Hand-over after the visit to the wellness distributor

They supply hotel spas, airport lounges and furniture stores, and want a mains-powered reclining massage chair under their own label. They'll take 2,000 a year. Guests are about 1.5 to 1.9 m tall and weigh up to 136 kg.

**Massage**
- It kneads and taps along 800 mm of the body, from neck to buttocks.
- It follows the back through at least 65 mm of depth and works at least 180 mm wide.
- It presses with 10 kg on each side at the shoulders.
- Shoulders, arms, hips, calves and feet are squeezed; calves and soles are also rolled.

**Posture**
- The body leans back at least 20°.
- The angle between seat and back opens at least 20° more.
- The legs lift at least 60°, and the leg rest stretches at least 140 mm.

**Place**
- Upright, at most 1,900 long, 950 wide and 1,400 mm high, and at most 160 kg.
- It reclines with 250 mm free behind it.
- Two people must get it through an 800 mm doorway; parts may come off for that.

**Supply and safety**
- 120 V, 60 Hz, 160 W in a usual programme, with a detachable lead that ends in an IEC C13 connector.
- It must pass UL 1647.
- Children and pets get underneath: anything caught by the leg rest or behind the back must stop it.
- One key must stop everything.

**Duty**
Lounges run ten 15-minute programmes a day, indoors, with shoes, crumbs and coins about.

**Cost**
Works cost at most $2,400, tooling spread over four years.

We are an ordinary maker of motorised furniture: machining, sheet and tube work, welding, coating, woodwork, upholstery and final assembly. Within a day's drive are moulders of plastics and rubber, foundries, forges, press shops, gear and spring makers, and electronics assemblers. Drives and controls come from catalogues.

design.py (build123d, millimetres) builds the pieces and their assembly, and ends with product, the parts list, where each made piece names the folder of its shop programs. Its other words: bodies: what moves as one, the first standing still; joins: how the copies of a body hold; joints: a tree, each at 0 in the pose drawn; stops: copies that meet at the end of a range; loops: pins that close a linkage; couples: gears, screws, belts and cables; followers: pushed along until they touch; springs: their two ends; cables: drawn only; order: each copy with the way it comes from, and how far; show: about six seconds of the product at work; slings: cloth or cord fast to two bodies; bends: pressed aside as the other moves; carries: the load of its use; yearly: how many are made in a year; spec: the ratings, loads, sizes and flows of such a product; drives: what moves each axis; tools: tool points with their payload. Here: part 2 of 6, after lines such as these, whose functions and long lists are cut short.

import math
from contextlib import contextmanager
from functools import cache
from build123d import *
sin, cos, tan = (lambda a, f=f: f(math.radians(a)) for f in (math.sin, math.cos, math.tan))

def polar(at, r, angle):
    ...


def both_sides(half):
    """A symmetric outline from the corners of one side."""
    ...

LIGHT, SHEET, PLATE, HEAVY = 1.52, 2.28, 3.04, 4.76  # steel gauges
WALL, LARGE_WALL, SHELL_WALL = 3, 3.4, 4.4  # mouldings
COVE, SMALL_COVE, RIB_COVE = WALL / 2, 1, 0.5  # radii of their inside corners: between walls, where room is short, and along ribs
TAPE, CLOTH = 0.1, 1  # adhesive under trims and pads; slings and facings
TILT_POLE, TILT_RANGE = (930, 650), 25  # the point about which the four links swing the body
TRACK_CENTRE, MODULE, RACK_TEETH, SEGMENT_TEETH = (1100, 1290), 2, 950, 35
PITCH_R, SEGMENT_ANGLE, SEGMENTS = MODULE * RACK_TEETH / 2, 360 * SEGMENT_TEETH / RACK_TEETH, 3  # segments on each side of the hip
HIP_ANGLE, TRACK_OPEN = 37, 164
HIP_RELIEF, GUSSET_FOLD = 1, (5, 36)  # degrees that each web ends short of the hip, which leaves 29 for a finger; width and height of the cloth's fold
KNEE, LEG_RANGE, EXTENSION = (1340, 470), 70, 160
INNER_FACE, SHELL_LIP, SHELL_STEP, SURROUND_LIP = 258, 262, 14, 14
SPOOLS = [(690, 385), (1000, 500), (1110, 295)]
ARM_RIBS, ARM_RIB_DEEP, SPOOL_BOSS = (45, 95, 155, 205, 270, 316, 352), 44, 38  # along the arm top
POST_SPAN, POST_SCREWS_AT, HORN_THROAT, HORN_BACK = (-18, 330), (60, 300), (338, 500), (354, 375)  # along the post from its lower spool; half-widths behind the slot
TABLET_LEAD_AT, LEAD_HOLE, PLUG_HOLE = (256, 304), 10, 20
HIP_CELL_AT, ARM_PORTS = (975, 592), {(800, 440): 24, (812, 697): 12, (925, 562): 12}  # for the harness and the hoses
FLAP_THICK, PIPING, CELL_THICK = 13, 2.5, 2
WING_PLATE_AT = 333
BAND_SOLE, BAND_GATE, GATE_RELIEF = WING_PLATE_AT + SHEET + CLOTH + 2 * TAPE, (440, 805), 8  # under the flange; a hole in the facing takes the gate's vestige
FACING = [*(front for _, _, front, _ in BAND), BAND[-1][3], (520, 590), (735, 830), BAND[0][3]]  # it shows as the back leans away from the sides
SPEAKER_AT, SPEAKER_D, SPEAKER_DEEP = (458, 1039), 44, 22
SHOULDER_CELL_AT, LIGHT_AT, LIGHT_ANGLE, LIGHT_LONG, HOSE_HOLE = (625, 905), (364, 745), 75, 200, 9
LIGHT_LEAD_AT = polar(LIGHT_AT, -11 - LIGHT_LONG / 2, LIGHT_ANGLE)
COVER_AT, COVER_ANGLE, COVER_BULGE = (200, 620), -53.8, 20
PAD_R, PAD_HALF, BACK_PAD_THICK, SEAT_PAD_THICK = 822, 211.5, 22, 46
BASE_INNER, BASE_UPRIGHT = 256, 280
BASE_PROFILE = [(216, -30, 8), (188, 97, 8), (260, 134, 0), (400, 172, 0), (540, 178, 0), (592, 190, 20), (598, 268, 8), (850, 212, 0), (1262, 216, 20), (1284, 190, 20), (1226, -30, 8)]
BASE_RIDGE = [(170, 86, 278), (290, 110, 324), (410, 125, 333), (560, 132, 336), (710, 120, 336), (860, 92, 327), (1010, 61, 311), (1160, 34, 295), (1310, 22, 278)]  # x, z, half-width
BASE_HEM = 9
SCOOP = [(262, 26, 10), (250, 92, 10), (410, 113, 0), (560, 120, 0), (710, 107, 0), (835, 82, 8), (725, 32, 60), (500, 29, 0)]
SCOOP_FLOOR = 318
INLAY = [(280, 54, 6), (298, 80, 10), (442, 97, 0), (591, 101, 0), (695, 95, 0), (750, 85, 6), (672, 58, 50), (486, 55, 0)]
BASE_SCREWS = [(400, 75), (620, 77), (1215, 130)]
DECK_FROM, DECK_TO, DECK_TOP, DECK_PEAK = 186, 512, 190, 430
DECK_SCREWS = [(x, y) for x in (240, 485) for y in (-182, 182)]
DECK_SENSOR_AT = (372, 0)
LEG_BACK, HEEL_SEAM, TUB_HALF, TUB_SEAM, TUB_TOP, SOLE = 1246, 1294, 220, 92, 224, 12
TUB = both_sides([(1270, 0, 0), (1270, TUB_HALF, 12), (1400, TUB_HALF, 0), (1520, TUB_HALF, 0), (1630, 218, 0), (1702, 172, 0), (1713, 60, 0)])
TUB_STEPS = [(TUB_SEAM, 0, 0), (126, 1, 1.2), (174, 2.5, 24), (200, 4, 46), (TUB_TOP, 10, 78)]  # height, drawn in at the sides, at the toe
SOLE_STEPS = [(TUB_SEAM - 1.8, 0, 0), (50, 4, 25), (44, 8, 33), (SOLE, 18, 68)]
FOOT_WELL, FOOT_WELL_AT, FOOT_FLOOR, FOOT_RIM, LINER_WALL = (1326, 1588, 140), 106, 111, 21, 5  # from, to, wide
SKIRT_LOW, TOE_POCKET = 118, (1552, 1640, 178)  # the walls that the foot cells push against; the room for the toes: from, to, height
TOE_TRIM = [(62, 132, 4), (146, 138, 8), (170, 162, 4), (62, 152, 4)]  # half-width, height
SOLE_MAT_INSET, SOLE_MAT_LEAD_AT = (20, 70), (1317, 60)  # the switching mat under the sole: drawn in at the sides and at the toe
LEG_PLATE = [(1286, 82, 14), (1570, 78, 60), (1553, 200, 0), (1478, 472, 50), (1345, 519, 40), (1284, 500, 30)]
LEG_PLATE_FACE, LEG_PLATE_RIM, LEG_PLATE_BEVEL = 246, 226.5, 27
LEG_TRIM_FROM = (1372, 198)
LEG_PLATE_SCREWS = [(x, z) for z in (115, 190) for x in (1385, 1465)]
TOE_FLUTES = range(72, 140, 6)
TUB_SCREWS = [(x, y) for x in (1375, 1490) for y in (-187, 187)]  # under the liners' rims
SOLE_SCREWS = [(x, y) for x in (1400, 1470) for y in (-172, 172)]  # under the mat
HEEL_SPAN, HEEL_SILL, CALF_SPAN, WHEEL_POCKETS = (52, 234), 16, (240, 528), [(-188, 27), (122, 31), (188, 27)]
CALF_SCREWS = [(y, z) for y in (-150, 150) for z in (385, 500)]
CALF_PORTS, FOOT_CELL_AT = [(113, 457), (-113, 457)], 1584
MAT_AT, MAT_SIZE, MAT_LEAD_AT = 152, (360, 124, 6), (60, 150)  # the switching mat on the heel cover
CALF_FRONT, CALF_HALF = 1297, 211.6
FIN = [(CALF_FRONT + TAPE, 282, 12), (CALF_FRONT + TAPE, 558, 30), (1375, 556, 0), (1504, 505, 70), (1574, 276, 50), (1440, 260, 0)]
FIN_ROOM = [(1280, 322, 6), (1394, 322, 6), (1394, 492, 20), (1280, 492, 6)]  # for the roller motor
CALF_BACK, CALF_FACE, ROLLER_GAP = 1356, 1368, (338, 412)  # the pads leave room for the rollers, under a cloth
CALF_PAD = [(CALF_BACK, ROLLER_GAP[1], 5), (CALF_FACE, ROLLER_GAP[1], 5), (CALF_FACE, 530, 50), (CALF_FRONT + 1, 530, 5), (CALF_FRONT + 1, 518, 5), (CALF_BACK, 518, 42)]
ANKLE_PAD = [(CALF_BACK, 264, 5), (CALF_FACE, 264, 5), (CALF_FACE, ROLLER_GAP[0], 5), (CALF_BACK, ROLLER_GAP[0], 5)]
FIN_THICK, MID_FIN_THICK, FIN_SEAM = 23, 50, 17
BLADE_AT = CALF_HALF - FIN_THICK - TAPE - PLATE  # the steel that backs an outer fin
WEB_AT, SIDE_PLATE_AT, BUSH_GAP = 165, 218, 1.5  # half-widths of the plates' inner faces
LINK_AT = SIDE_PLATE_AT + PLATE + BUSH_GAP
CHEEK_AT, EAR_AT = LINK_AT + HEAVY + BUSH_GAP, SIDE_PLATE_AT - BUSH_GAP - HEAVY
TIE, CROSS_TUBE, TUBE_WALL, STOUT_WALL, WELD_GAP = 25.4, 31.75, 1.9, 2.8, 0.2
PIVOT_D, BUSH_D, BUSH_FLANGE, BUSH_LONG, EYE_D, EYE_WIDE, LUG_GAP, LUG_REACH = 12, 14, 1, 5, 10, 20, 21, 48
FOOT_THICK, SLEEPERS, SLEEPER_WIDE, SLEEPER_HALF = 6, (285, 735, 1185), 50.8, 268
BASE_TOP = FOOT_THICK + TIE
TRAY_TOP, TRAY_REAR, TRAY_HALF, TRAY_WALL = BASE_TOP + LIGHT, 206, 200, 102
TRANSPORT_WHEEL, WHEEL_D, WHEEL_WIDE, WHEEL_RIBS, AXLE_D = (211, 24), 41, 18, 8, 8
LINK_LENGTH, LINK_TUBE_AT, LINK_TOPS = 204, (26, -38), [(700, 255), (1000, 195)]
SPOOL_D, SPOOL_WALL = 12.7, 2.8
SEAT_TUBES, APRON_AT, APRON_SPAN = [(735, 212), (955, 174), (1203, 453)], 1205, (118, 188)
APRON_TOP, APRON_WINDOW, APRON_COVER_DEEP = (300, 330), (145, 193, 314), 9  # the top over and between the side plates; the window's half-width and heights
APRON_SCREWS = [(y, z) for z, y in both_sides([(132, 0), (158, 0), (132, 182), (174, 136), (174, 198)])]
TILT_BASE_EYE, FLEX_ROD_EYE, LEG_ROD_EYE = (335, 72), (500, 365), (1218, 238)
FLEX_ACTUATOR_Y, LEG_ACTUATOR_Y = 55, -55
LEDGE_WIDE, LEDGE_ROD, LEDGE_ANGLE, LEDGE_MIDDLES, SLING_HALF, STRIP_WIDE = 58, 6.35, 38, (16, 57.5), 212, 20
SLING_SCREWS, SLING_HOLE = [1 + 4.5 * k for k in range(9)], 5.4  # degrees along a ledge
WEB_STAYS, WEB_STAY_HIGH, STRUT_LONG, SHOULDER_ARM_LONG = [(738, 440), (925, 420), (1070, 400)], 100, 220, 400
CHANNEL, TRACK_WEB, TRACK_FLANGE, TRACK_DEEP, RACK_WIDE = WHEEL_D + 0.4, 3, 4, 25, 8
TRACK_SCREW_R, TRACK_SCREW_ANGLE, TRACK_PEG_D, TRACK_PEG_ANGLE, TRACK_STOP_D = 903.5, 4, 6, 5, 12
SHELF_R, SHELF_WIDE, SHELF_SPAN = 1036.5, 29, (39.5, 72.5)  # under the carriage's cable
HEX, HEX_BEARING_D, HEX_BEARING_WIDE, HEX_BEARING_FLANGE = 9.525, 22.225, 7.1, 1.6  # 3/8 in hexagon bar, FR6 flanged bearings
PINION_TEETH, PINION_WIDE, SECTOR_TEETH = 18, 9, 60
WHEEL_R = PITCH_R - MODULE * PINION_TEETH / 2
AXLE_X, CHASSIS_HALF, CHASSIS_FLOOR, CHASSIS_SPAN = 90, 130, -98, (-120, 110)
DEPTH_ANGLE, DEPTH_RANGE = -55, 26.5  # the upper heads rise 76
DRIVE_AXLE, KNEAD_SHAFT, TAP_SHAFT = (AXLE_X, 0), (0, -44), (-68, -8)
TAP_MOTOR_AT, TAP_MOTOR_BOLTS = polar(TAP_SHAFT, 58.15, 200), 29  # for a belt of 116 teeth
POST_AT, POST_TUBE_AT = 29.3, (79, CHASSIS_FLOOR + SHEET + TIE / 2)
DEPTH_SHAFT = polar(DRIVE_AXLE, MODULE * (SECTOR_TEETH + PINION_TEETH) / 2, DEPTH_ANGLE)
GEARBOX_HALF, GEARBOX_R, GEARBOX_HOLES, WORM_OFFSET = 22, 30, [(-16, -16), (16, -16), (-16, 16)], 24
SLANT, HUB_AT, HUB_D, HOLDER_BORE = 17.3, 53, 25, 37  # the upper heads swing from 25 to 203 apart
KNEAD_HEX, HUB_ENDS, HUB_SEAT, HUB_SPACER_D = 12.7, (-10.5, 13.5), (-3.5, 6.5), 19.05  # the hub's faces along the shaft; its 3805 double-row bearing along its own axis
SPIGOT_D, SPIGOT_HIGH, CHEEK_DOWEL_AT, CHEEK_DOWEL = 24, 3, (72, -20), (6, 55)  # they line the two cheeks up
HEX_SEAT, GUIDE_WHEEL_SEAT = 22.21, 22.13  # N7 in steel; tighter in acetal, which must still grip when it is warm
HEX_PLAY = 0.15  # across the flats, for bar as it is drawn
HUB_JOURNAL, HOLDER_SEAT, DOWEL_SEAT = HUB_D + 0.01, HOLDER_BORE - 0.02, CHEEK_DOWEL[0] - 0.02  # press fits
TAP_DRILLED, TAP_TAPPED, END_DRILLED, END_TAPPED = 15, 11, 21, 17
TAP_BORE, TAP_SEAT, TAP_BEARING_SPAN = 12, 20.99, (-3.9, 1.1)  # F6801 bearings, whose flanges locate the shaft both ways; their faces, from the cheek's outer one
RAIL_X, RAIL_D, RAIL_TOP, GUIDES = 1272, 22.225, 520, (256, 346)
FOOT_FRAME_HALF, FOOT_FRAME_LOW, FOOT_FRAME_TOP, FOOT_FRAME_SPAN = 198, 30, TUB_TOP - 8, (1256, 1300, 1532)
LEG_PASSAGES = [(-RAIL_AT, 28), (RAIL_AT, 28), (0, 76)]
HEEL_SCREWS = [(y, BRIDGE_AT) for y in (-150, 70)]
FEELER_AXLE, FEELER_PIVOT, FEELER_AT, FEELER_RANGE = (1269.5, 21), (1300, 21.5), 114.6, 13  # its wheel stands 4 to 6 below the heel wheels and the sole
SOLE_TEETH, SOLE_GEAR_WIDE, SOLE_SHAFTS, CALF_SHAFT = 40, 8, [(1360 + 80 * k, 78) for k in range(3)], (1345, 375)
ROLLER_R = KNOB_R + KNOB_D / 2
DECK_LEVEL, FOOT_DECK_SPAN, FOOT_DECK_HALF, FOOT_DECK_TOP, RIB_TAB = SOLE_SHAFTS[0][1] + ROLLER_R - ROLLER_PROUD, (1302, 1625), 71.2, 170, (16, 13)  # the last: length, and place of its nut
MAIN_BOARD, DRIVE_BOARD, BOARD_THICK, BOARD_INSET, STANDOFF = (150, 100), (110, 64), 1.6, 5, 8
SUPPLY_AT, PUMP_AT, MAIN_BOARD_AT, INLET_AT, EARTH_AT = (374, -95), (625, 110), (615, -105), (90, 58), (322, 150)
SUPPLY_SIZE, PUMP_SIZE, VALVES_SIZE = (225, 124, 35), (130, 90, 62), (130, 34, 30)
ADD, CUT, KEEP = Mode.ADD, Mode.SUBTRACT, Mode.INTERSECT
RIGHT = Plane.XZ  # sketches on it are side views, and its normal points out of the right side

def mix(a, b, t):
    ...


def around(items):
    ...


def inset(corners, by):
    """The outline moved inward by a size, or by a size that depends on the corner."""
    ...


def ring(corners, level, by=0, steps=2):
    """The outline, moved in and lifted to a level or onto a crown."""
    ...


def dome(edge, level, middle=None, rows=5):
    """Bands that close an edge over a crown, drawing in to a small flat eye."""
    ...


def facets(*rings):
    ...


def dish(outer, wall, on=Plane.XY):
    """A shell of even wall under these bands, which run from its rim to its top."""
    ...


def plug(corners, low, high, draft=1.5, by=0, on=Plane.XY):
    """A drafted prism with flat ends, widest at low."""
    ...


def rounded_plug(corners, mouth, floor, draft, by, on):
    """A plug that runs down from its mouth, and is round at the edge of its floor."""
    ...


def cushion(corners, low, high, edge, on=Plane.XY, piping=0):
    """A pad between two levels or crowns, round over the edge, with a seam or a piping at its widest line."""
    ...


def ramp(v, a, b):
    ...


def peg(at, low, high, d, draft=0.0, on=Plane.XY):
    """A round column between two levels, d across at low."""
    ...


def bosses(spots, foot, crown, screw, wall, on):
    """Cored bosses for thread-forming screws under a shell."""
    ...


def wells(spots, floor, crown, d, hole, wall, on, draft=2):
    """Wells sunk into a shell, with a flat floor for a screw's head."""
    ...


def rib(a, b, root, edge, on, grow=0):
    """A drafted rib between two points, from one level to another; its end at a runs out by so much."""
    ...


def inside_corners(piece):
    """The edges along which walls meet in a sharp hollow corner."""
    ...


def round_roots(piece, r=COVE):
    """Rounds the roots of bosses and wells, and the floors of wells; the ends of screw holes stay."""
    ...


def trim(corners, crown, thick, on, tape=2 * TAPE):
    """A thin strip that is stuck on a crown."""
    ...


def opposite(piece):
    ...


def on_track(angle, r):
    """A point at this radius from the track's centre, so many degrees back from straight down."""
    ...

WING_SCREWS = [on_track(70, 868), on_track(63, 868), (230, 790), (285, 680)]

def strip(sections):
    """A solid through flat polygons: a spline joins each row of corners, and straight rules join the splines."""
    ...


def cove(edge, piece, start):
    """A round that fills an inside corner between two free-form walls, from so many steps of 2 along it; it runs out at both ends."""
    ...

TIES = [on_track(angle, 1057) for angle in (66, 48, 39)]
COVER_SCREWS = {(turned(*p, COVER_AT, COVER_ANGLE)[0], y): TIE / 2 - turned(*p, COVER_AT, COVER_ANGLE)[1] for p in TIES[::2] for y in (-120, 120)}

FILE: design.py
# ---------------------------------------------------------------- base covers
def base_flank(wall):
    sections = []
    for x, z, s in BASE_RIDGE:
        upright = min(s - 8, BASE_UPRIGHT)
        outline = [(200, -60), (s - 12 - 7000 / (z + 300) / 2, -60), (s, z - 6), (s - 4, z + 5), (upright + 6 * ramp(s, 280, 320), z + 44), (upright - 4, 330), (200, 330)]
        sections.append([(x, -p[0], p[1]) for p in inset(outline, wall)])
    return strip(sections)


@cache
def make_right_base_cover():
    with BuildPart() as room:
        add(base_flank(LARGE_WALL))
        add(plug(BASE_PROFILE, BASE_INNER - 10, 350, by=LARGE_WALL - 10 * tan(1.5), on=RIGHT), mode=KEEP)
        add(plug(SCOOP, 345, SCOOP_FLOOR - LARGE_WALL, 15, -LARGE_WALL - 5, RIGHT), mode=CUT)
    with BuildPart() as cover:
        add(base_flank(0))
        add(plug(BASE_PROFILE, BASE_INNER, 350, on=RIGHT), mode=KEEP)
        add(rounded_plug(SCOOP, 345, SCOOP_FLOOR, 15, -5, RIGHT), mode=CUT)
        add(room.part, mode=CUT)
        split(bisect_by=Plane.XY.offset(BASE_HEM))
        wells(BASE_SCREWS, CHEEK_AT + PLATE + WALL, lambda x, z: SCOOP_FLOOR if x < SCOOP[5][0] else BASE_UPRIGHT - 3, 13, 4.8, WALL, RIGHT)
        round_roots(cover.part)
        fillet([edge for edge in inside_corners(cover.part) if edge.length > 100 and -edge.center().Y > SCOOP_FLOOR], SMALL_COVE)  # behind the scoop
        add([cove(edge, cover.part, 12 if edge.length > 500 else 1) for edge in inside_corners(cover.part) if edge.length > 30])  # along the rim
    return cover.part


def make_left_base_cover():
    return opposite(make_right_base_cover())


def make_base_inlay():
    with BuildPart() as inlay:  # it hides two screws, and is turned over for the left side
        add(cushion(INLAY, -1.5, 1.5, 1.5, RIGHT))
    return inlay.part


def deck_crown(x, y):
    return DECK_TOP - (x - DECK_PEAK) ** 2 / (720 if x < DECK_PEAK else 420) - y * y / 3400


def rear_deck_moulding():
    half = BASE_INNER - 1
    corners = both_sides([(DECK_FROM - 8, 0, 0), (DECK_FROM + 4, half, 14), (350, half, 0), (DECK_TO, half, 14), (DECK_TO, 0, 0)])
    drop = lambda depth: lambda x, y: deck_crown(x, y) - depth
    top = ring(corners, deck_crown, 6)
    with BuildPart() as deck:
        add(dish([*facets(ring(corners, drop(16)), ring(corners, drop(4), 0.8), top), *dome(top, deck_crown)], WALL))
        wells(DECK_SCREWS, TRAY_TOP + WALL, deck_crown, 13, 5.4, WALL, Plane.XY)
        round_roots(deck.part)
    return deck.part


def make_rear_deck():
    with BuildPart() as deck:
        add(rear_deck_moulding())
        bores([DECK_SENSOR_AT], LEAD_HOLE, Plane.XY)
    return deck.part


# ---------------------------------------------------------------- leg covers
def tub_inset(side, toe):
    return lambda x, y, r: side + (toe - side) * ramp(x, 1500, 1700)


def tub_rings(steps, way):
    return [ring(TUB, way * z, tub_inset(side, toe)) for z, side, toe in steps]


def foot_well(y, by=0):
    start, end, wide = FOOT_WELL
    return inset([(start, y - wide / 2, 30), (end, y - wide / 2, 70), (end, y + wide / 2, 70), (start, y + wide / 2, 30)], by)


def toe_opening(y):
    """The front of a well is open below, so that a foot of 300 slides in under the tub."""
    start, _, high = TOE_POCKET
    section = lambda x, z: Wire.make_polygon([(u, y + v, z) for u, v in ((x, -76), (1596, -76), (1596, 76), (x, 76))])
    return Solid.make_loft([section(start - 4, FOOT_FLOOR - 12), section(start, high)], ruled=True)


WELL_DRAFT = math.degrees(math.atan(4.1 / (TUB_TOP - FOOT_FLOOR)))


def make_foot_tub():
    rings = tub_rings(TUB_STEPS, 1)
    with BuildPart() as tub:
        add(dish([*facets(*rings), [rings[-1]]], WALL))
        split(bisect_by=Plane.YZ.offset(HEEL_SEAM))
        add([notch(x, z + 7, TUB_SEAM - 5, 13, Plane.XZ) for x, z in LEG_PLATE_SCREWS[2:]], mode=CUT)
        for y in (-FOOT_WELL_AT, FOOT_WELL_AT):
            add(plug(foot_well(y), TUB_TOP - 1, SKIRT_LOW, WELL_DRAFT, -2.4))
            add(plug(foot_well(y), TUB_TOP + 1, SKIRT_LOW - 1, WELL_DRAFT, 0.2), mode=CUT)
            add(toe_opening(y), mode=CUT)
        fillet([edge for edge in inside_corners(tub.part) if edge.center().Z > TUB_TOP - 2 * WALL], COVE)
        wells(TUB_SCREWS, FOOT_FRAME_TOP + WALL, TUB_TOP, 10, 4.8, WALL, Plane.XY)
    return tub.part


UPSIDE_DOWN = Plane((0, 0, 0), (1, 0, 0), (0, 0, -1))


def make_sole_cover():
    rings = tub_rings(SOLE_STEPS, -1)
    with BuildPart() as sole:
        add(dish([*facets(*rings), [rings[-1]]], WALL, UPSIDE_DOWN))
        split(bisect_by=Plane.YZ.offset(HEEL_SEAM))
        wells(SOLE_SCREWS, WALL - FOOT_FRAME_LOW, -SOLE, 11, 4.8, WALL, UPSIDE_DOWN)
        fillet(inside_corners(sole.part), COVE)
        bores([SOLE_MAT_LEAD_AT], LEAD_HOLE, Plane.XY)
        add(block((HEEL_SEAM - 1, FEELER_AT - 9, 0), (FEELER_PIVOT[0] + 22, FEELER_AT + 7, SOLE + 2 * WALL)), mode=CUT)
    return sole.part


def make_foot_liner():
    """The padded rim and walls of a well."""
    floor = ring(foot_well(0), 8 - FOOT_FLOOR, 4.9)
    with BuildPart() as liner:
        add(dish([*facets(ring(foot_well(0), -TUB_TOP - TAPE, -FOOT_RIM), ring(foot_well(0), -TUB_TOP - TAPE, 0.5), floor), [floor]], LINER_WALL, UPSIDE_DOWN))
        split(bisect_by=Plane.XY.offset(FOOT_FLOOR))
        add(toe_opening(0), mode=CUT)
    return liner.part


CLOTH_R = ROLLER_R + 0.2


def over_a_roller(at, level):
    """Corners of a cloth's centre line, (along, height), where it rises from this level over a roller whose axis is at height 0."""
    peak = (CLOTH_R + CLOTH / 2) / cos(25)
    return [(at - (peak - level) / tan(25), level), (at, peak), (at + (peak - level) / tan(25), level)]


def make_sole_cloth():
    """Slippery wear cloth over the deck and the knobs; it turns up to line the toe pocket."""
    axis, (_, toe, high) = SOLE_SHAFTS[0][1], TOE_POCKET
    level, roof = DECK_LEVEL + TAPE + CLOTH / 2, high - CLOTH
    path = [(1322, level), *((u, axis + v) for x, _ in SOLE_SHAFTS for u, v in over_a_roller(x, level - axis)), (toe, level), (toe, roof), (FOOT_WELL[1], roof)]
    with BuildPart() as cloth:
        add(cloth_band(path, CLOTH_R, 2 * FOOT_DECK_HALF - 6))
        bores([(FOOT_CELL_AT, 0)], HOSE_HOLE, Plane.XY, DECK_LEVEL - 1, DECK_LEVEL + 5)
    return cloth.part


@cache
def make_left_toe_trim():
    low, high = (sorted((p.Y, p.X) for p in ring(TUB, z, tub_inset(side, toe), 40) if p.X > 1560) for z, side, toe in TUB_STEPS[1:3])
    reach = lambda row, y: next(mix(a, b, (y - a[0]) / (b[0] - a[0]))[1] for a, b in zip(row, row[1:]) if b[0] >= y)
    face = lambda y, z: reach(low, y) + (reach(high, y) - reach(low, y)) * (z - TUB_STEPS[1][0]) / (TUB_STEPS[2][0] - TUB_STEPS[1][0])
    with BuildPart() as flash:
        add(trim(TOE_TRIM, face, 3.5, Plane.YZ))
        flute = lambda y, z: Wire.make_polygon([(face(y + v, z) + 3.5 + out, y + v, z) for v, out in ((-2.8, 0.3), (0, -0.6), (2.8, 0.3))])
        add([Solid.make_loft([flute(y, z) for z in (TOE_TRIM[0][1] - 4, TOE_TRIM[2][1])], ruled=True) for y in TOE_FLUTES], mode=CUT)
    return flash.part


def make_right_toe_trim():
    return opposite(make_left_toe_trim())


def leg_plate_rings():
    return (LEG_PLATE, LEG_PLATE_RIM, 0), (LEG_PLATE, LEG_PLATE_RIM + 10, 0.6), ([(x, z, max(r - 20, 0) or r) for x, z, r in LEG_PLATE], LEG_PLATE_FACE, LEG_PLATE_BEVEL)


@cache
def make_right_leg_plate():
    rings = [ring(*r) for r in leg_plate_rings()]
    with BuildPart() as plate:
        add(dish([*facets(*rings), [rings[-1]]], WALL, RIGHT))
        bosses(LEG_PLATE_SCREWS, FOOT_FRAME_HALF, lambda x, z: LEG_PLATE_FACE, 4.8, WALL, RIGHT)
        fillet([edge for edge in inside_corners(plate.part) if edge.length > 20], COVE)
    return plate.part


def make_left_leg_plate():
    return opposite(make_right_leg_plate())


def make_outer_fin():
    with BuildPart() as fin:
        add(cushion(FIN, -FIN_THICK / 2, FIN_THICK / 2, 12, RIGHT, PIPING))
        add([peg(p, -FIN_THICK, FIN_THICK, 28, 0, RIGHT) for p in (KNEE, CALF_SHAFT)], mode=CUT)
    return fin.part


def make_middle_fin():
    with BuildPart() as fin:
        add([cushion(inset(FIN, 1), -MID_FIN_THICK / 2, MID_FIN_THICK / 2, 8, RIGHT), cushion(FIN, -FIN_SEAM, FIN_SEAM, 1.5, RIGHT)])
        add(plug(FIN_ROOM, -MID_FIN_THICK, MID_FIN_THICK, 0, on=RIGHT), mode=CUT)
    return fin.part


def notch(u, end, start, width, on):
    """A drafted slot that runs in from a rim, through both walls."""
    flare = abs(end - start) * tan(3)
    corners = [(u - width / 2 - flare, start), (u + width / 2 + flare, start), (u + width / 2, end), (u - width / 2, end)]
    return Solid.extrude(Face(Wire.make_polygon([on.from_local_coords((*p, -600)) for p in corners])), on.z_dir * 1200)


@cache
def make_right_leg_trim():
    """It lies on the bevel of the side plate, from the knee down to the toe."""
    _, low, high = (ring(*r, 6) for r in leg_plate_rings())
    sections = []
    for a, b in zip(low, high):
        if a.X > LEG_TRIM_FROM[0] and a.Y > LEG_TRIM_FROM[1]:
            sections.append([tuple(RIGHT.from_local_coords(p + Vector(0, 0, lift))) for p, lift in ((a + (b - a) / 150, 2 * TAPE), (b + (a - b) / 150, 2 * TAPE), (b, 2.6), (a, 2.6))])
    with BuildPart() as edge:
        add(strip(sections))
    return edge.part


def make_left_leg_trim():
    return opposite(make_right_leg_trim())


BEHIND = Plane((0, 0, 0), (0, -1, 0), (-1, 0, 0))  # the view from behind


def back_cover(half, low, high, sill=None):
    """sill: the height of the lower edge of its rim, from which its bottom then slopes up."""
    corners = lambda low: [(-half, low, 16), (half, low, 16), (half, high, 16), (-half, high, 16)]
    face = ring(corners(low), -LEG_BACK, 7)
    with BuildPart() as cover:
        add(dish([*facets(ring(corners(sill or low), (2.5 if sill else 0.5) - HEEL_SEAM), ring(corners(low), -LEG_BACK - 8, 0.8), face), [face]], WALL, BEHIND))
        fillet(inside_corners(cover.part), COVE)
    return cover.part


def rim_notch(y, width, low, high):
    """A drafted opening in the top or bottom wall of a back cover."""
    x, flare = LEG_BACK + WALL + 1, 2
    corners = [(x, y - width / 2), (x + 60, y - width / 2 - flare), (x + 60, y + width / 2 + flare), (x, y + width / 2)]
    return Solid.extrude(Face(Wire.make_polygon([(*p, low) for p in corners])), (0, 0, high - low))

def make_heel_cover():
    with BuildPart() as cover:
        add(back_cover(TUB_HALF, *HEEL_SPAN, HEEL_SILL))
        add([rim_notch(y, width, HEEL_SPAN[1] - 12, HEEL_SPAN[1] + 1) for y, width in LEG_PASSAGES], mode=CUT)
        add([rim_notch(y, wide, 0, HEEL_SPAN[0] + 12) for y, wide in WHEEL_POCKETS], mode=CUT)
        bores([(-MAT_LEAD_AT[0], MAT_LEAD_AT[1])], LEAD_HOLE, BEHIND, 1 - LEG_BACK, -1 - WALL - LEG_BACK)
        wells(HEEL_SCREWS, WALL + TIE / 2 - RAIL_X, -LEG_BACK, 11, 4.8, WALL, BEHIND)
        round_roots(cover.part)
    return cover.part


def make_calf_cover():
    with BuildPart() as cover:
        add(back_cover(CALF_HALF, *CALF_SPAN))
        add([rim_notch(y, width, CALF_SPAN[0] - 1, CALF_SPAN[0] + 12) for y, width in LEG_PASSAGES], mode=CUT)
        add(plug([(-LEG_ACTUATOR_Y + a * 24, z, 5) for a, z in ((-1, 220), (1, 220), (1, 312), (-1, 312))], -HEEL_SEAM - 2, 2 - LEG_BACK, 1.5, on=BEHIND), mode=CUT)
        add([peg((-y, z), 1 - LEG_BACK, -1 - WALL - LEG_BACK, 20, 0, BEHIND) for y, z in CALF_PORTS], mode=CUT)
        wells(CALF_SCREWS, SHEET + WALL - CALF_FRONT, -LEG_BACK, 11, 4.8, WALL, BEHIND)
        round_roots(cover.part)
    return cover.part


CALF_PAD_AT, CALF_PAD_HALF = (BLADE_AT + MID_FIN_THICK / 2) / 2, (BLADE_AT - MID_FIN_THICK / 2) / 2 - TAPE


def calf_cushion(corners):
    with BuildPart() as pad:
        add(cushion(corners, -CALF_PAD_HALF, CALF_PAD_HALF, 2.5, RIGHT))
    return pad.part


def make_calf_pad():
    return calf_cushion(CALF_PAD)


def make_ankle_pad():
    return calf_cushion(ANKLE_PAD)


def make_calf_cloth():
    (x, z), level = CALF_SHAFT, CALF_FACE + TAPE + CLOTH / 2
    return cloth_band([(level, ROLLER_GAP[0] - 16), *((x + v, u) for u, v in over_a_roller(z, level - x)), (level, ROLLER_GAP[1] + 16)], CLOTH_R, 2 * CALF_PAD_HALF - 12)


def make_sole_mat():
    """It covers the flat of the sole but for the feeler's slot, and hangs below z = 0."""
    with BuildPart() as mat:
        add(plug(inset(TUB, tub_inset(*SOLE_MAT_INSET)), -MAT_SIZE[2], 0, 0))
        split(bisect_by=Plane.YZ.offset(HEEL_SEAM))
        add(block((HEEL_SEAM - 1, FEELER_AT - 11, -9), (FEELER_PIVOT[0] + 24, FEELER_AT + 9, 9)), mode=CUT)
    return mat.part


# ---------------------------------------------------------------- plates, sections and gears
def belt(circles):
    """The face inside a band laid anticlockwise round circles (u, v, r): r = 0 is a corner, and r < 0 a hollow."""
    lean = lambda a, b: math.degrees(math.atan2(b[1] - a[1], b[0] - a[0]) - math.acos((a[2] - b[2]) / math.dist(a[:2], b[:2])))
    edges = []
    for a, b, c in around(circles):
        arrive, leave = lean(a, b), lean(b, c)
        sweep = (leave - arrive) % 360 - 360 * (b[2] < 0)
        if b[2]:
            edges.append(Edge.make_three_point_arc(*(polar(b, b[2], arrive + sweep * t) for t in (0, 0.5, 1))))
        edges.append(Edge.make_line(polar(b, b[2], leave), polar(c, c[2], leave)))
    return Face(Wire(edges))


def bearing_of(a, b):
    return math.degrees(math.atan2(b[1] - a[1], b[0] - a[0]))


def fold(path, thick, radius):
    """The section of a sheet that is bent along this centre line."""
    right, left = [], []
    for a, b, c in zip(path, path[1:], path[2:]):
        turn = (bearing_of(b, c) - bearing_of(a, b) + 180) % 360 - 180
        centre = polar(b, (radius + thick / 2) / cos(turn / 2), bearing_of(a, b) + turn / 2 + math.copysign(90, turn))
        right.append((*centre, radius + thick if turn > 0 else -radius))
        left.append((*centre, -radius if turn > 0 else radius + thick))
    end = lambda a, b: [(*polar(b, thick / 2, bearing_of(a, b) + way), 0) for way in (-90, 90)]
    return belt([*right, *end(*path[-2:]), *left[::-1], *end(path[1], path[0])])


def holes(spots, d):
    """Cuts round holes in the sketch in hand."""
    add([Face(Wire.make_circle(d / 2, Plane((*p[:2], 0)))) for p in spots], mode=CUT)


def bores(spots, d, on=RIGHT, low=-600, high=600):
    add([peg(p, low, high, d, 0, on) for p in spots], mode=CUT)


def cut_plate(thick, outline, *drilled, windows=()):
    """A flat plate, drawn in the side view about y = 0; drilled: (spots, diameter) pairs."""
    with BuildPart() as plate:
        with BuildSketch(RIGHT):
            add(belt(outline) if isinstance(outline, list) else outline)
            for spots, d in drilled:
                holes(spots, d)
            for window in windows:
                add(window, mode=CUT)
        extrude(amount=thick / 2, both=True)
    return plate.part


def oblong(u0, v0, u1, v1, r=0):
    return [(u0 + r, v0 + r, r), (u1 - r, v0 + r, r), (u1 - r, v1 - r, r), (u0 + r, v1 - r, r)]


def block(low, high):
    return Solid.make_box(*(b - a for a, b in zip(low, high)), Plane(low))


def round_tube(d, wall, length):
    with BuildPart() as tube:
        with BuildSketch(RIGHT):
            Circle(d / 2)
            Circle(d / 2 - wall, mode=CUT)
        extrude(amount=length / 2, both=True)
    return tube.part


def box_tube(wide, high, length, wall=TUBE_WALL):
    with BuildPart() as tube:
        with BuildSketch(RIGHT):
            RectangleRounded(wide, high, wall + 1.1)
            RectangleRounded(wide - 2 * wall, high - 2 * wall, 1.1, mode=CUT)
        extrude(amount=length / 2, both=True)
    return tube.part


def curved(wide, thick, r, angle, screw_ys=(), d=0):
    """A strip along the track, about the track's centre; r: its face toward the sitter."""
    with BuildPart() as piece:
        with BuildSketch(Plane.YZ):
            with Locations((0, -r - thick / 2)):
                Rectangle(wide, thick)
        revolve(axis=Axis.Y, revolution_arc=angle)
        for y in screw_ys:
            add([Rot(0, at, 0) * peg((0, y), 5 - r, -5 - r, d) for at in SLING_SCREWS], mode=CUT)
    return piece.part


def hexagon(across):
    return Face(Wire.make_polygon([polar((0, 0), across / 2 / cos(30), 60 * k) for k in range(6)]))


def hex_prism(across, low, high):
    return Solid.extrude(Pos(0, 0, low) * hexagon(across), (0, 0, high - low))


def gear_face(teeth, first, count=None, backlash=0.28):
    """Involute teeth of 20 degrees with round roots, the first at this angle; with a count, a sector."""
    pitch, step = MODULE * teeth / 2, 360 / teeth
    base, tip, root = pitch * cos(20), pitch + MODULE, pitch - 1.3 * MODULE
    unwound = lambda r: math.degrees(math.tan(a := math.acos(min(base / r, 1))) - a)
    half = lambda r: step / 4 - math.degrees(backlash / 4 / pitch) + unwound(pitch) - unwound(r)
    flank = lambda k, way: [polar((0, 0), r, first + k * step + way * half(r)) for r in (max(base, root + 0.7), pitch, tip)]
    edges = []
    for k in range(count or teeth):
        edges += [Edge.make_three_point_arc(*flank(k, -1)), Edge.make_line(flank(k, -1)[2], flank(k, 1)[2]), Edge.make_three_point_arc(*flank(k, 1)[::-1])]
        if k + 1 == count:
            edges += [Edge.make_line(flank(k, 1)[0], (0, 0)), Edge.make_line((0, 0), flank(0, -1)[0])]
        else:
            edges.append(Edge.make_three_point_arc(flank(k, 1)[0], polar((0, 0), root, first + (k + 0.5) * step), flank(k + 1, -1)[0]))
    return Face(Wire(edges))


def swung(p, about, angle):
    return polar(about, math.dist(p, about), bearing_of(about, p) + angle)


# ---------------------------------------------------------------- base frame and shift links
def link_foot(top):
    """Where a link stands so that its top reaches both the upright and the tilted place."""
    tilted = swung(top, TILT_POLE, TILT_RANGE)
    middle = mix(top, tilted, 0.5)
    return polar(middle, math.sqrt(LINK_LENGTH ** 2 - math.dist(top, middle) ** 2), bearing_of(TILT_POLE, middle))


LINK_FEET = [link_foot(top) for top in LINK_TOPS]
HIP = on_track(HIP_ANGLE, PITCH_R)
GROMMETS = {"Small grommet": 16, "Large grommet": 24}  # their holes
PILOT, CLINCH = {4.2: 3.4, 4.8: 3.9}, {3: 4.2, 4: 5.4}  # holes for tapping screws in thin steel, and for self-clinching nuts in thicker


def board_holes(size, at=(0, 0)):
    return [(at[0] + a * (size[0] / 2 - BOARD_INSET), at[1] + b * (size[1] / 2 - BOARD_INSET)) for a in (-1, 1) for b in (-1, 1)]


def feet_of(size, at=(0, 0)):
    """The two fixing holes of a unit, beyond its ends."""
    return [(at[0] + way * (size[0] / 2 + 8), at[1]) for way in (-1, 1)]


BASE_VALVES_AT = (625, 30)
TRAY_UNITS = [(SUPPLY_SIZE, SUPPLY_AT), (PUMP_SIZE, PUMP_AT), (VALVES_SIZE, BASE_VALVES_AT)]


def make_sleeper():
    return box_tube(SLEEPER_WIDE, TIE, 2 * SLEEPER_HALF)


def make_base_rail():
    return box_tube(TIE, TIE, SLEEPERS[1] - SLEEPERS[0] - SLEEPER_WIDE)


def make_base_cheek():
    rear, front = SLEEPERS[0] - SLEEPER_WIDE / 2 - 4, SLEEPERS[2] + 20
    outline = [(*TRANSPORT_WHEEL, 13), (rear - 8, 22, 8), (rear, BASE_TOP, 0), (front, BASE_TOP, 0), (*BASE_SCREWS[2], 14), (1130, 96, 0), (950, 96, 0), (330, 76, 20)]
    return cut_plate(PLATE, outline, (LINK_FEET, PIVOT_D), ([TRANSPORT_WHEEL], AXLE_D), (BASE_SCREWS, CLINCH[4]))


def make_base_tray():
    with BuildPart() as tray:
        with BuildSketch(RIGHT):
            add(fold([(TRAY_REAR, TRAY_WALL), (TRAY_REAR, TRAY_TOP - LIGHT / 2), (SLEEPERS[1] + 15, TRAY_TOP - LIGHT / 2)], LIGHT, 2))
        extrude(amount=TRAY_HALF, both=True)
        bores(DECK_SCREWS, PILOT[4.8], Plane.XY)
        bores([p for unit in TRAY_UNITS for p in feet_of(*unit)], PILOT[4.2], Plane.XY)
        bores([EARTH_AT], 4, Plane.XY)
        add(block((SLEEPERS[0] - 26, -22, 0), (SLEEPERS[0] + 32, 22, 60)), mode=CUT)
        bores(board_holes(MAIN_BOARD, MAIN_BOARD_AT), 4.2, Plane.XY)
        add([block((x, -130, 0), (x + 5, -60, 60)) for x in range(330, 440, 20)], mode=CUT)
        with Locations((TRAY_REAR, *INLET_AT)):
            Box(10, 47.5, 27.5, mode=CUT)  # the cut-out of a snap-in IEC 60320 C14 inlet
    return tray.part


def make_base_front():
    return cut_plate(LIGHT, oblong(-CHEEK_AT, BASE_HEM, CHEEK_AT, 104, 6))


def make_base_lug():
    """It stands on the rear sleeper, through a window in the tray."""
    return cut_plate(HEAVY, [(SLEEPERS[0] - 22, BASE_TOP, 0), (SLEEPERS[0] + 24, BASE_TOP, 0), (*TILT_BASE_EYE, 14)], ([TILT_BASE_EYE], EYE_D))


def make_wheel_lug():
    x = SLEEPERS[0] - SLEEPER_WIDE / 2
    return cut_plate(PLATE, [(*TRANSPORT_WHEEL, 11), (x, FOOT_THICK + 2, 0), (x, BASE_TOP - 2, 0)], ([TRANSPORT_WHEEL], AXLE_D))


def make_base_foot():
    with BuildPart() as foot:
        with BuildSketch():
            RectangleRounded(76, 52, 8)
        extrude(amount=FOOT_THICK)
    return foot.part


def make_shift_link():
    outline = [(0, 0, 18), (*LINK_TUBE_AT, 19), (LINK_LENGTH, 0, 18)]
    return cut_plate(HEAVY, outline, ([(0, 0), (LINK_LENGTH, 0)], BUSH_D), ([LINK_TUBE_AT], TIE + WELD_GAP))


def make_link_tube():
    return round_tube(TIE, TUBE_WALL, 2 * (LINK_AT + HEAVY))


# ---------------------------------------------------------------- seat and back frames
SEGMENT_MIDDLES = [HIP_ANGLE + (k + 0.5) * SEGMENT_ANGLE for k in range(-SEGMENTS, SEGMENTS)]
TRACK_SCREWS = [on_track(middle + way * TRACK_SCREW_ANGLE, TRACK_SCREW_R) for middle in SEGMENT_MIDDLES for way in (-1, 1)]
STUBS = [on_track(63.5, 915), on_track(54.5, 950), on_track(53.7, 846)]
SHOULDER_ANGLE = bearing_of(STUBS[1], STUBS[2])
SHOULDER_ARM_AT = polar(polar(STUBS[1], SHOULDER_ARM_LONG / 2 - 15, SHOULDER_ANGLE), TIE + 0.5, SHOULDER_ANGLE + 90)
BACK_VALVES_AT, BACK_VALVES_ANGLE = on_track(57.5, 1040), -57.5
BACK_VALVE_SCREWS = [polar(BACK_VALVES_AT, p[0], BACK_VALVES_ANGLE) for p in feet_of(VALVES_SIZE)]
LEDGE_EDGE = Face(Wire.make_circle(PAD_R + CLOTH + SHEET, Plane((*TRACK_CENTRE, 0))))
TRACK_STOPS = [on_track(HIP_ANGLE + way * (SEGMENTS * SEGMENT_ANGLE + 0.45), WHEEL_R) for way in (-1, 1)]


def tie_hole(at):
    return Pos(*at) * Rot(0, 0, COVER_ANGLE) * belt(oblong(*[-(TIE + WELD_GAP) / 2] * 2, *[(TIE + WELD_GAP) / 2] * 2, 3))


def peg_holes(middles):
    """For the pegs of each track segment: a hole, and a slot that lets the nylon swell."""
    r, at = TRACK_PEG_D / 2 + 0.05, lambda angle: on_track(angle, WHEEL_R)
    return [face for a in middles for face in (Face(Wire.make_circle(r, Plane((*at(a - TRACK_PEG_ANGLE), 0)))), belt([(*at(a + TRACK_PEG_ANGLE + way * 0.03), r) for way in (-1, 1)]))]


def make_seat_web():
    outline = [(*on_track(HIP_ANGLE - HIP_RELIEF, 800), 0), (*on_track(HIP_ANGLE - HIP_RELIEF, PITCH_R), 0), (*on_track(HIP_ANGLE - 2, 985), 0), (*SEAT_TUBES[0], 28), (*SEAT_TUBES[1], 28), (1185, 320, 14), (*SEAT_TUBES[2], 26), (1200, 520, 0)]
    return cut_plate(PLATE, outline, (SEAT_TUBES[:2], CROSS_TUBE + WELD_GAP), (SEAT_TUBES[2:], TIE + WELD_GAP), (TRACK_SCREWS[:2 * SEGMENTS], 4.8), ([SPOOLS[0], SPOOLS[2]], 30), ([(850, 300)], 50),
                     (TRACK_STOPS[:1], 4.3), windows=[LEDGE_EDGE, *peg_holes(SEGMENT_MIDDLES[:SEGMENTS])])


def make_side_plate():
    outline = [(*HIP, 20), (670, 262, 18), (*SEAT_TUBES[0], 30), (APRON_AT, APRON_SPAN[0], 0), (APRON_AT, APRON_TOP[0], 0), (*KNEE, 18), (*SPOOLS[1], 14), (760, 500, 0)]
    return cut_plate(PLATE, outline, ([*LINK_TOPS, HIP, KNEE], PIVOT_D), (SPOOLS, 7), (list(ARM_PORTS)[:1], 30), ([(850, 300), (1000, 380)], 80), ([TRACK_SCREWS[k] for k in (0, 2, 3, 4)], 14))


def make_seat_tube():
    return round_tube(CROSS_TUBE, STOUT_WALL, 2 * SIDE_PLATE_AT)


def make_front_tube():
    return round_tube(TIE, TUBE_WALL, 2 * SIDE_PLATE_AT)


def make_seat_lug():
    return cut_plate(HEAVY, [(0, 0, 23), (LUG_REACH, 0, 14)], ([(0, 0)], CROSS_TUBE + WELD_GAP), ([(LUG_REACH, 0)], EYE_D))


def make_spool():
    return round_tube(SPOOL_D, SPOOL_WALL, INNER_FACE - SIDE_PLATE_AT - PLATE)


def make_long_spool():
    """It passes through the arm rest, and the post is bolted to its end."""
    return round_tube(SPOOL_D, SPOOL_WALL, INNER_FACE + SPOOL_BOSS - SIDE_PLATE_AT - PLATE)


POST_BOLTS_AT = (0, math.dist(*SPOOLS[1:]))
WELD_NUT_PILOT, WELD_NUT_HIGH, WELD_NUT_DEEP = 8, 5, 0.75  # DIN 929 M6: the hole for its pilot, its height, the pilot's length


def make_arm_post():
    """The steel inside an arm rest; y runs up it from its lower spool, and z across the chair."""
    start, end = POST_SPAN
    with BuildPart() as post:
        add(Pos(0, (start + end) / 2, 0) * box_tube(TIE, TIE, end - start, STOUT_WALL))
        bores([(0, y) for y in POST_BOLTS_AT], WELD_NUT_PILOT, Plane.XY)
        bores([(0, y) for y in POST_SCREWS_AT], 4.8, Plane.XY)
    return post.part


def make_arm_horn():
    """It reaches round the forearm slot and backs the wall under the arm top; x runs up the post, z outward from the middle of the chair."""
    (low, high), (near, far), post, wall = HORN_THROAT, HORN_BACK, INNER_FACE + SPOOL_BOSS, INNER_FACE + WALL + TAPE
    outline = [(250, post + 2, 0), (low, post + 2, 0), (low + 3, near - 3, -3), (high - 3, near - 3, -3), (high, wall, 0), (high + 20, wall, 0), (high + 14, far - 10, 8), (low, far - 8, 12), (250, post + TIE - 2, 0)]
    return cut_plate(HEAVY, outline)


APRON_BOARD_AT = (70, sum(APRON_SPAN) / 2)


def make_apron():
    half, (opening, low, high) = SIDE_PLATE_AT + PLATE, APRON_WINDOW
    side = [(half - 5, APRON_SPAN[0] + 5, 5), (half, APRON_TOP[0] - 1, 0), (SIDE_PLATE_AT - 0.5, APRON_TOP[0] - 1, 0), (SIDE_PLATE_AT - 5.5, APRON_TOP[1] - 5, 5)]
    return cut_plate(LIGHT, [*side, *((-y, z, r) for y, z, r in side[::-1])], (board_holes(DRIVE_BOARD, APRON_BOARD_AT), 4.2), (APRON_SCREWS, PILOT[4.2]), windows=[belt(oblong(-opening, low, opening, high, 4))])


def make_apron_cover():
    """x is across the chair, y up and z forward."""
    half, (low, high) = SIDE_PLATE_AT + PLATE, APRON_SPAN
    corners = [(-half, low, 30), (half, low, 30), (half, high, 14), (-half, high, 14)]
    face = ring(corners, APRON_COVER_DEEP, 1.5)
    with BuildPart() as cover:
        add(dish([[ring(corners, -1), face], [face]], WALL))
        split(bisect_by=Plane.XY)
        fillet(inside_corners(cover.part), COVE)
        wells(APRON_SCREWS, WALL, APRON_COVER_DEEP, 9, 4.8, WALL, Plane.XY)
    return cover.part


def make_pad_ledge():
    return curved(LEDGE_WIDE, SHEET, PAD_R + CLOTH, LEDGE_ANGLE, [(LEDGE_WIDE - STRIP_WIDE) / 2], 5)  # M5


LEDGE_ROD_R = PAD_R + CLOTH + LEDGE_ROD / 2


def make_ledge_rod():
    """It rounds the inner edge of a ledge, over which the sling is drawn."""
    with BuildPart() as rod:
        with BuildSketch(Plane.YZ):
            with Locations((0, -LEDGE_ROD_R)):
                Circle(LEDGE_ROD / 2)
        revolve(axis=Axis.Y, revolution_arc=LEDGE_ANGLE)
    return rod.part


def sling_cloth():
    return curved(2 * SLING_HALF, CLOTH, PAD_R, LEDGE_ANGLE, [side * (SLING_HALF - STRIP_WIDE / 2) for side in (-1, 1)], SLING_HOLE)


def make_sling():
    """Woven cloth under the seat, which carries the sitter; it sags by 35 under load, so that the heads bear without stretching it."""
    return sling_cloth()


def make_back_sling():
    """A knit that gives 12% at 0.3 N/mm and then locks: at full depth it takes 30 N from a head."""
    return sling_cloth()


def make_sling_webbing():
    return curved(STRIP_WIDE, CLOTH, PAD_R - CLOTH, LEDGE_ANGLE, [0], SLING_HOLE)


def cloth_band(path, radius, wide):
    """Cloth along this centre line in the side view."""
    with BuildPart() as cloth:
        with BuildSketch(RIGHT):
            add(fold(path, CLOTH, radius))
        extrude(amount=wide / 2, both=True)
    return cloth.part


def make_hip_gusset():
    """It makes one liner of the two slings. Its fold stands between the pads and holds 69, of which full flex draws out 53; x runs down the track."""
    (wide, high), r = GUSSET_FOLD, PAD_R + CLOTH / 2
    back, seat = ((r * sin(HIP_ANGLE - end) - way * 0.02, r - r * cos(HIP_ANGLE - end)) for end, way in ((LEDGE_MIDDLES[1] - LEDGE_ANGLE / 2, -1), (LEDGE_MIDDLES[0] + LEDGE_ANGLE / 2, 1)))
    return cloth_band([back, (-wide / 2, back[1]), (-wide / 2, high), (wide / 2, high), (wide / 2, seat[1]), seat], 1.1, 2 * SLING_HALF)


def make_clamp_strip():
    return curved(STRIP_WIDE, SHEET, PAD_R - CLOTH - SHEET, LEDGE_ANGLE, [0], SLING_HOLE)


def make_web_stay():
    """It ties a web to its side plate against the pull of the sling."""
    return cut_plate(SHEET, oblong(0, -WEB_STAY_HIGH / 2, SIDE_PLATE_AT - WEB_AT - PLATE, WEB_STAY_HIGH / 2))


def make_back_strut():
    """From the end of a tie to the edge of the web: x runs toward the sitter, z outward from the web."""
    return cut_plate(PLATE, [(0, 31, 0), (STRUT_LONG - 40, 0, 0), (STRUT_LONG, 0, 0), (STRUT_LONG, 6, 0), (0, 43, 0)])


def make_back_web():
    top, hip = HIP_ANGLE + SEGMENTS * SEGMENT_ANGLE, HIP_ANGLE + HIP_RELIEF
    outline = [(*on_track(top, 800), 0), (*on_track(top + 1.1, 920), 0), (*on_track(top + 1.1, 950), 0), (*TIES[0], 26), (*TIES[1], 26), (*TIES[2], 26), (*on_track(hip, PITCH_R), 0), (*on_track(hip, 800), 0)]
    return cut_plate(PLATE, outline, (TRACK_SCREWS[2 * SEGMENTS:], 4.8), (BACK_VALVE_SCREWS, CLINCH[4]), (WING_SCREWS, 20), (TRACK_STOPS[1:], 4.3),
                     windows=[LEDGE_EDGE, *map(tie_hole, TIES), *peg_holes(SEGMENT_MIDDLES[SEGMENTS:])])


def make_cable_shelf():
    return curved(SHELF_WIDE, LIGHT, SHELF_R, SHELF_SPAN[1] - SHELF_SPAN[0])


def make_track_stop():
    return sleeve(4, TRACK_STOP_D, 0, TRACK_DEEP)


def make_rail_tie():
    with BuildPart() as tie:
        add(box_tube(TIE, TIE, 2 * (EAR_AT + HEAVY), STOUT_WALL))
        bores({(0, y) for _, y in COVER_SCREWS}, 5, Plane.XY)  # M5 through both walls
    return tie.part


def make_hip_ear():
    return cut_plate(HEAVY, [(*TIES[2], 25), (*HIP, 19), (*TIES[1], 25)], ([HIP], BUSH_D), windows=map(tie_hole, TIES[1:]))


def make_flex_lever():
    return cut_plate(HEAVY, [(*polar(TIES[2], 4, bearing_of(TRACK_CENTRE, TIES[2])), 25), (*FLEX_ROD_EYE, 14)], ([FLEX_ROD_EYE], EYE_D), windows=[tie_hole(TIES[2])])


def make_wing_stub():
    return round_tube(TIE, TUBE_WALL, WING_PLATE_AT - WEB_AT - PLATE)


def make_wing_plate():
    outline = [(*WING_SCREWS[2], 14), (*WING_SCREWS[3], 14), (372, 560, 10), (430, 640, 10), (560, 940, 10), (*SPEAKER_AT, 30), (*WING_SCREWS[0], 16)]
    return cut_plate(SHEET, outline, (WING_SCREWS, 4.8), ([*STUBS, SPEAKER_AT], 8), ([*TRACK_SCREWS[7:11], LIGHT_LEAD_AT], GROMMETS["Small grommet"]))


def make_shoulder_arm():
    """It backs the shoulder cells inside the liner."""
    return box_tube(TIE, TIE, SHOULDER_ARM_LONG)


def make_wing_facing():
    return cut_plate(CLOTH, Face(Wire.make_polygon(FACING)), ([SHOULDER_CELL_AT], HOSE_HOLE), ([BAND_GATE], GATE_RELIEF))


def make_track_segment():
    """A channel for the wheels with the rack at its foot, about its own middle; z is across the chair. It serves both sides."""
    centre, half = (0, WHEEL_R), SEGMENT_ANGLE / 2 - 0.02
    at = lambda r, angle: polar(centre, r, angle - 90)
    near, far = WHEEL_R - CHANNEL / 2, WHEEL_R + CHANNEL / 2

    def band(a, b, drawn_in=0):
        a, b = a + drawn_in, b - drawn_in
        ends = [half - max(r - PITCH_R, 0) / 50 - math.degrees(drawn_in / r) for r in (a, b)]
        return Face(Wire([Edge.make_three_point_arc(at(a, -ends[0]), at(a, 0), at(a, ends[0])), Edge.make_line(at(a, ends[0]), at(b, ends[1])),
                          Edge.make_three_point_arc(at(b, ends[1]), at(b, 0), at(b, -ends[1])), Edge.make_line(at(b, -ends[1]), at(a, -ends[0]))]))

    flanks = [(r, way * math.degrees((math.pi * MODULE / 4 - 0.12 + (r - PITCH_R) * tan(20)) / r)) for r, way in ((far + 0.1, -1), (PITCH_R - MODULE, -1), (PITCH_R - MODULE, 1), (far + 0.1, 1))]
    with BuildPart() as segment:
        for a in (near - TRACK_FLANGE, far):
            loft([band(a - 0.16, a + TRACK_FLANGE + 0.16), Pos(0, 0, TRACK_DEEP) * band(a - 0.16, a + TRACK_FLANGE + 0.16, 0.26)], ruled=True)
        extrude([band(near - 1, PITCH_R), band(PITCH_R, far + 1)], TRACK_WEB, (0, 0, 1))
        fillet([edge for edge in inside_corners(segment.part) if edge.length > 100], RIB_COVE)
        extrude([Face(Wire.make_polygon([at(r, a + (k - SEGMENT_TEETH // 2) * 360 / RACK_TEETH) for r, a in flanks])) for k in range(SEGMENT_TEETH)], TRACK_WEB + RACK_WIDE, (0, 0, 1))
        spots = [at(TRACK_SCREW_R, way * TRACK_SCREW_ANGLE) for way in (-1, 1)]
        add([peg(p, 0, 12, 10, -1) for p in spots])
        add([peg(p, 0, 12, 3.5, 0.5) for p in spots], mode=CUT)
        add([peg(at(WHEEL_R, way * TRACK_PEG_ANGLE), 0, 0.2 - PLATE, TRACK_PEG_D, -1) for way in (-1, 1)])
    return segment.part


# ---------------------------------------------------------------- carriage
def gearbox_holes(at, angle, hand):
    """hand: 1 if the worm lies to the left of the way the motor points, in the side view."""
    return [polar(polar(at, u, angle), v * hand, angle + 90) for u, v in GEARBOX_HOLES]


CARRIAGE_BOARD_AT = (-55, 78)
TRAVEL_SENSOR_AT, DEPTH_SENSOR_AT, SENSOR_FOOT, SENSOR_HIGH, BUS_PORT = (-45, -52), (0, -42), 1.5, 15, (-10, -46)
TAP_MOTOR_SCREWS = [polar(TAP_MOTOR_AT, way * TAP_MOTOR_BOLTS / 2, 110) for way in (-1, 1)]


def make_chassis():
    middle, floor = CHASSIS_HALF + SHEET / 2, CHASSIS_FLOOR + SHEET / 2
    start, end = CHASSIS_SPAN
    with BuildPart() as chassis:
        with BuildSketch(Plane.YZ.offset(start)):
            add(fold([(-middle, 0), (-middle, floor), (middle, floor), (middle, 0)], SHEET, 2.5))
        extrude(amount=end - start)
        for side in (-1, 1):
            with BuildSketch(RIGHT.offset(side * middle)):
                add(belt([(start, -88, 0), (155, -83, 8), (155, -42, 8), (*DRIVE_AXLE, 29), (-AXLE_X, 0, 10), (start + 4, -16, 4)]))
            extrude(amount=SHEET / 2, both=True)
        bores([(-AXLE_X, 0)], AXLE_D)
        for motor, bearing, hand, reach in ((DRIVE_AXLE, DEPTH_SHAFT, 1, 600), (DEPTH_SHAFT, DRIVE_AXLE, -1, -600)):
            bores([bearing], HEX_SEAT, RIGHT, 0, reach)
            bores([motor], 18, RIGHT, 0, reach)
            bores(gearbox_holes(motor, 180, hand), 4.5, RIGHT, 0, reach)
        bores(board_holes(DRIVE_BOARD, CARRIAGE_BOARD_AT), 4.2, Plane.XY, -120, -80)
        bores([TRAVEL_SENSOR_AT], CLINCH[3], RIGHT, 0, 600)
        bores([BUS_PORT], GROMMETS["Large grommet"], RIGHT, 0, -600)
        bores([DEPTH_SENSOR_AT], CLINCH[3], Plane.XY, -120, -80)
    return chassis.part

def cradle_cheek(lobe, *more):
    with BuildSketch() as outline:
        add(belt([*lobe, (*KNEAD_SHAFT, 32), (*DRIVE_AXLE, 20), (10, -8, 0), (*TAP_SHAFT, 19)]))
        add(Pos(*DRIVE_AXLE) * gear_face(SECTOR_TEETH, DEPTH_ANGLE - 1.5 * 360 / SECTOR_TEETH, 9))
    return cut_plate(HEAVY, outline.sketch, ([DRIVE_AXLE], HEX_SEAT), ([KNEAD_SHAFT], SPIGOT_D), ([CHEEK_DOWEL_AT], DOWEL_SEAT), ([TAP_SHAFT], TAP_SEAT), (gearbox_holes(KNEAD_SHAFT, 180, 1), 4.5), *more)


def make_cradle_cheek():
    return cradle_cheek([])


def make_motor_cheek():
    """The tapping motor shifts in its wide holes to tighten the belt."""
    return cradle_cheek([(*TAP_MOTOR_AT, 22)], ([TAP_MOTOR_AT], 18.5), (TAP_MOTOR_SCREWS, 5))


def make_carriage_tube():
    return box_tube(TIE, TIE, 2 * (CHASSIS_HALF - 3))


def make_bearing_post():
    """It holds both shafts beside a sector, so that the teeth stay in mesh."""
    (x, z), half = POST_TUBE_AT, TIE / 2
    return cut_plate(HEAVY, [(x - half, z + half, 0), (x + half, z + half, 0), (x + half, z - 9, 0), (*DEPTH_SHAFT, 18), (*DRIVE_AXLE, 18)], ([DRIVE_AXLE, DEPTH_SHAFT], HEX_SEAT))


def make_pinion_guard():
    floor, front = CHASSIS_FLOOR + SHEET + LIGHT / 2, DEPTH_SHAFT[0] + 23
    with BuildPart() as guard:
        with BuildSketch(RIGHT):
            add(fold([(POST_TUBE_AT[0] + TIE / 2 + 2, floor), (front, floor), (front, -34)], LIGHT, 2))
        extrude(amount=POST_AT - 0.5, both=True)
    return guard.part


HEX_LEAD, SHAFT_END = 0.9, 2.5  # the chamfer starts so far under the size across flats; the length beyond a clip


def hex_shaft(length, across=HEX, clipped=False):
    start, (_, groove, _, clip) = (across - HEX_LEAD) / 2, CLIPS[EYE_D]
    with BuildPart() as shaft:
        with BuildSketch():
            add(hexagon(across))
        extrude(amount=length / 2, both=True)
        add(turned_piece((0, -length / 2), (start, -length / 2), (start + 2, 2 - length / 2), (start + 2, length / 2 - 2), (start, length / 2), (0, length / 2)), mode=KEEP)
        if clipped:
            add([sleeve(groove, 2 * across, *(way * (length / 2 - SHAFT_END - in_) for in_ in (0, clip + 0.05))) for way in (-1, 1)], mode=CUT)
    return shaft.part


def tapped_hole(d, drill, tapped, drilled):
    """Down from z = 0, ending in the drill's point."""
    return turned_piece((0, 0), (d / 2, 0), (d / 2, -tapped), (drill / 2, -tapped), (drill / 2, 0.3 * drill - drilled), (0, -drilled))


PINION_AT = WEB_AT - TRACK_WEB - 0.7 - PINION_WIDE
GUIDE_WHEEL_AT = WEB_AT - TRACK_DEEP + 1


def make_travel_shaft():
    return hex_shaft(2 * (PINION_AT + PINION_WIDE))


def make_depth_shaft():
    return hex_shaft(2 * (CHASSIS_HALF + 4))


KNEAD_HALF = HUB_AT + HUB_ENDS[1] - 0.4  # short of the hubs' faces, so that the end screws clamp hubs, spacers and the motor's output


def make_kneading_shaft():
    with BuildPart() as shaft:
        add(hex_shaft(2 * KNEAD_HALF, KNEAD_HEX))
        add([Rot(turn, 0, 0) * Pos(0, 0, KNEAD_HALF) * tapped_hole(6, 5, END_TAPPED, END_DRILLED) for turn in (0, 180)], mode=CUT)
    return shaft.part


KNEAD_OUTPUT_HALF = GEARBOX_HALF + SPIGOT_HIGH + 0.2


def make_hub_spacer():
    return sleeve(HUB_SPACER_D - 2 * TUBE_WALL, HUB_SPACER_D, 0, HUB_AT + HUB_ENDS[0] - KNEAD_OUTPUT_HALF)


def make_pinion():
    with BuildPart() as pinion:
        with BuildSketch():
            add(gear_face(PINION_TEETH, 0))
            add(hexagon(HEX + HEX_PLAY), mode=CUT)
        extrude(amount=PINION_WIDE)
    return pinion.part


def turned_piece(*profile):
    """Revolved about z through (radius, z) corners."""
    with BuildPart() as piece:
        with BuildSketch(Plane.XZ):
            add(Face(Wire.make_polygon(profile)))
        revolve(axis=Axis.Z)
    return piece.part


def guide_wheel_moulding():
    r, b, wide = WHEEL_D / 2, HEX_SEAT / 2 - 0.5, 10
    with BuildPart() as wheel:
        add(turned_piece((b + 0.1, 0), (r - 0.6, 0), (r, 0.6), (r - 0.09, wide - 0.6), (r - 0.6, wide), (r - 2.6, wide), (r - 2.8, 2.6), (b + 3.2, 2.6), (b + 3, wide), (b, wide)))
        round_roots(wheel.part, SMALL_COVE)
    return wheel.part


def make_guide_wheel():
    with BuildPart() as wheel:
        add(guide_wheel_moulding())
        bores([(0, 0)], GUIDE_WHEEL_SEAT, Plane.XY)
    return wheel.part


def make_wheel():
    r, b, h = WHEEL_D / 2, AXLE_D / 2 + 0.1, WHEEL_WIDE / 2
    half = [(b, 0), (b + 0.1, h), (b + 2.6, h), (b + 2.8, 1.4), (r - 2.8, 1.4), (r - 2.6, h), (r - 0.6, h), (r - 0.1, h - 0.5), (r, 0)]
    with BuildPart() as wheel:
        add(turned_piece(*((u, h + v) for u, v in both_sides(half))))
        add([rib(*(polar((0, 0), u, 360 * k / WHEEL_RIBS) for u in (b + 1.5, r - 1.5)), h, h + way * (h - 1), Plane.XY) for k in range(WHEEL_RIBS) for way in (-1, 1)])
        fillet(inside_corners(wheel.part), SMALL_COVE)
    return wheel.part


HUB_R, HUB_GROOVE = HUB_JOURNAL / 2, (23.9, 1.3)  # for a ring DIN 471
HUB_PROFILE = [(0, -15.5), (HUB_R - 0.5, -15.5), (HUB_R, -15), (HUB_R, HUB_SEAT[1]), (14, HUB_SEAT[1]), (14, 19), (0, 19)]
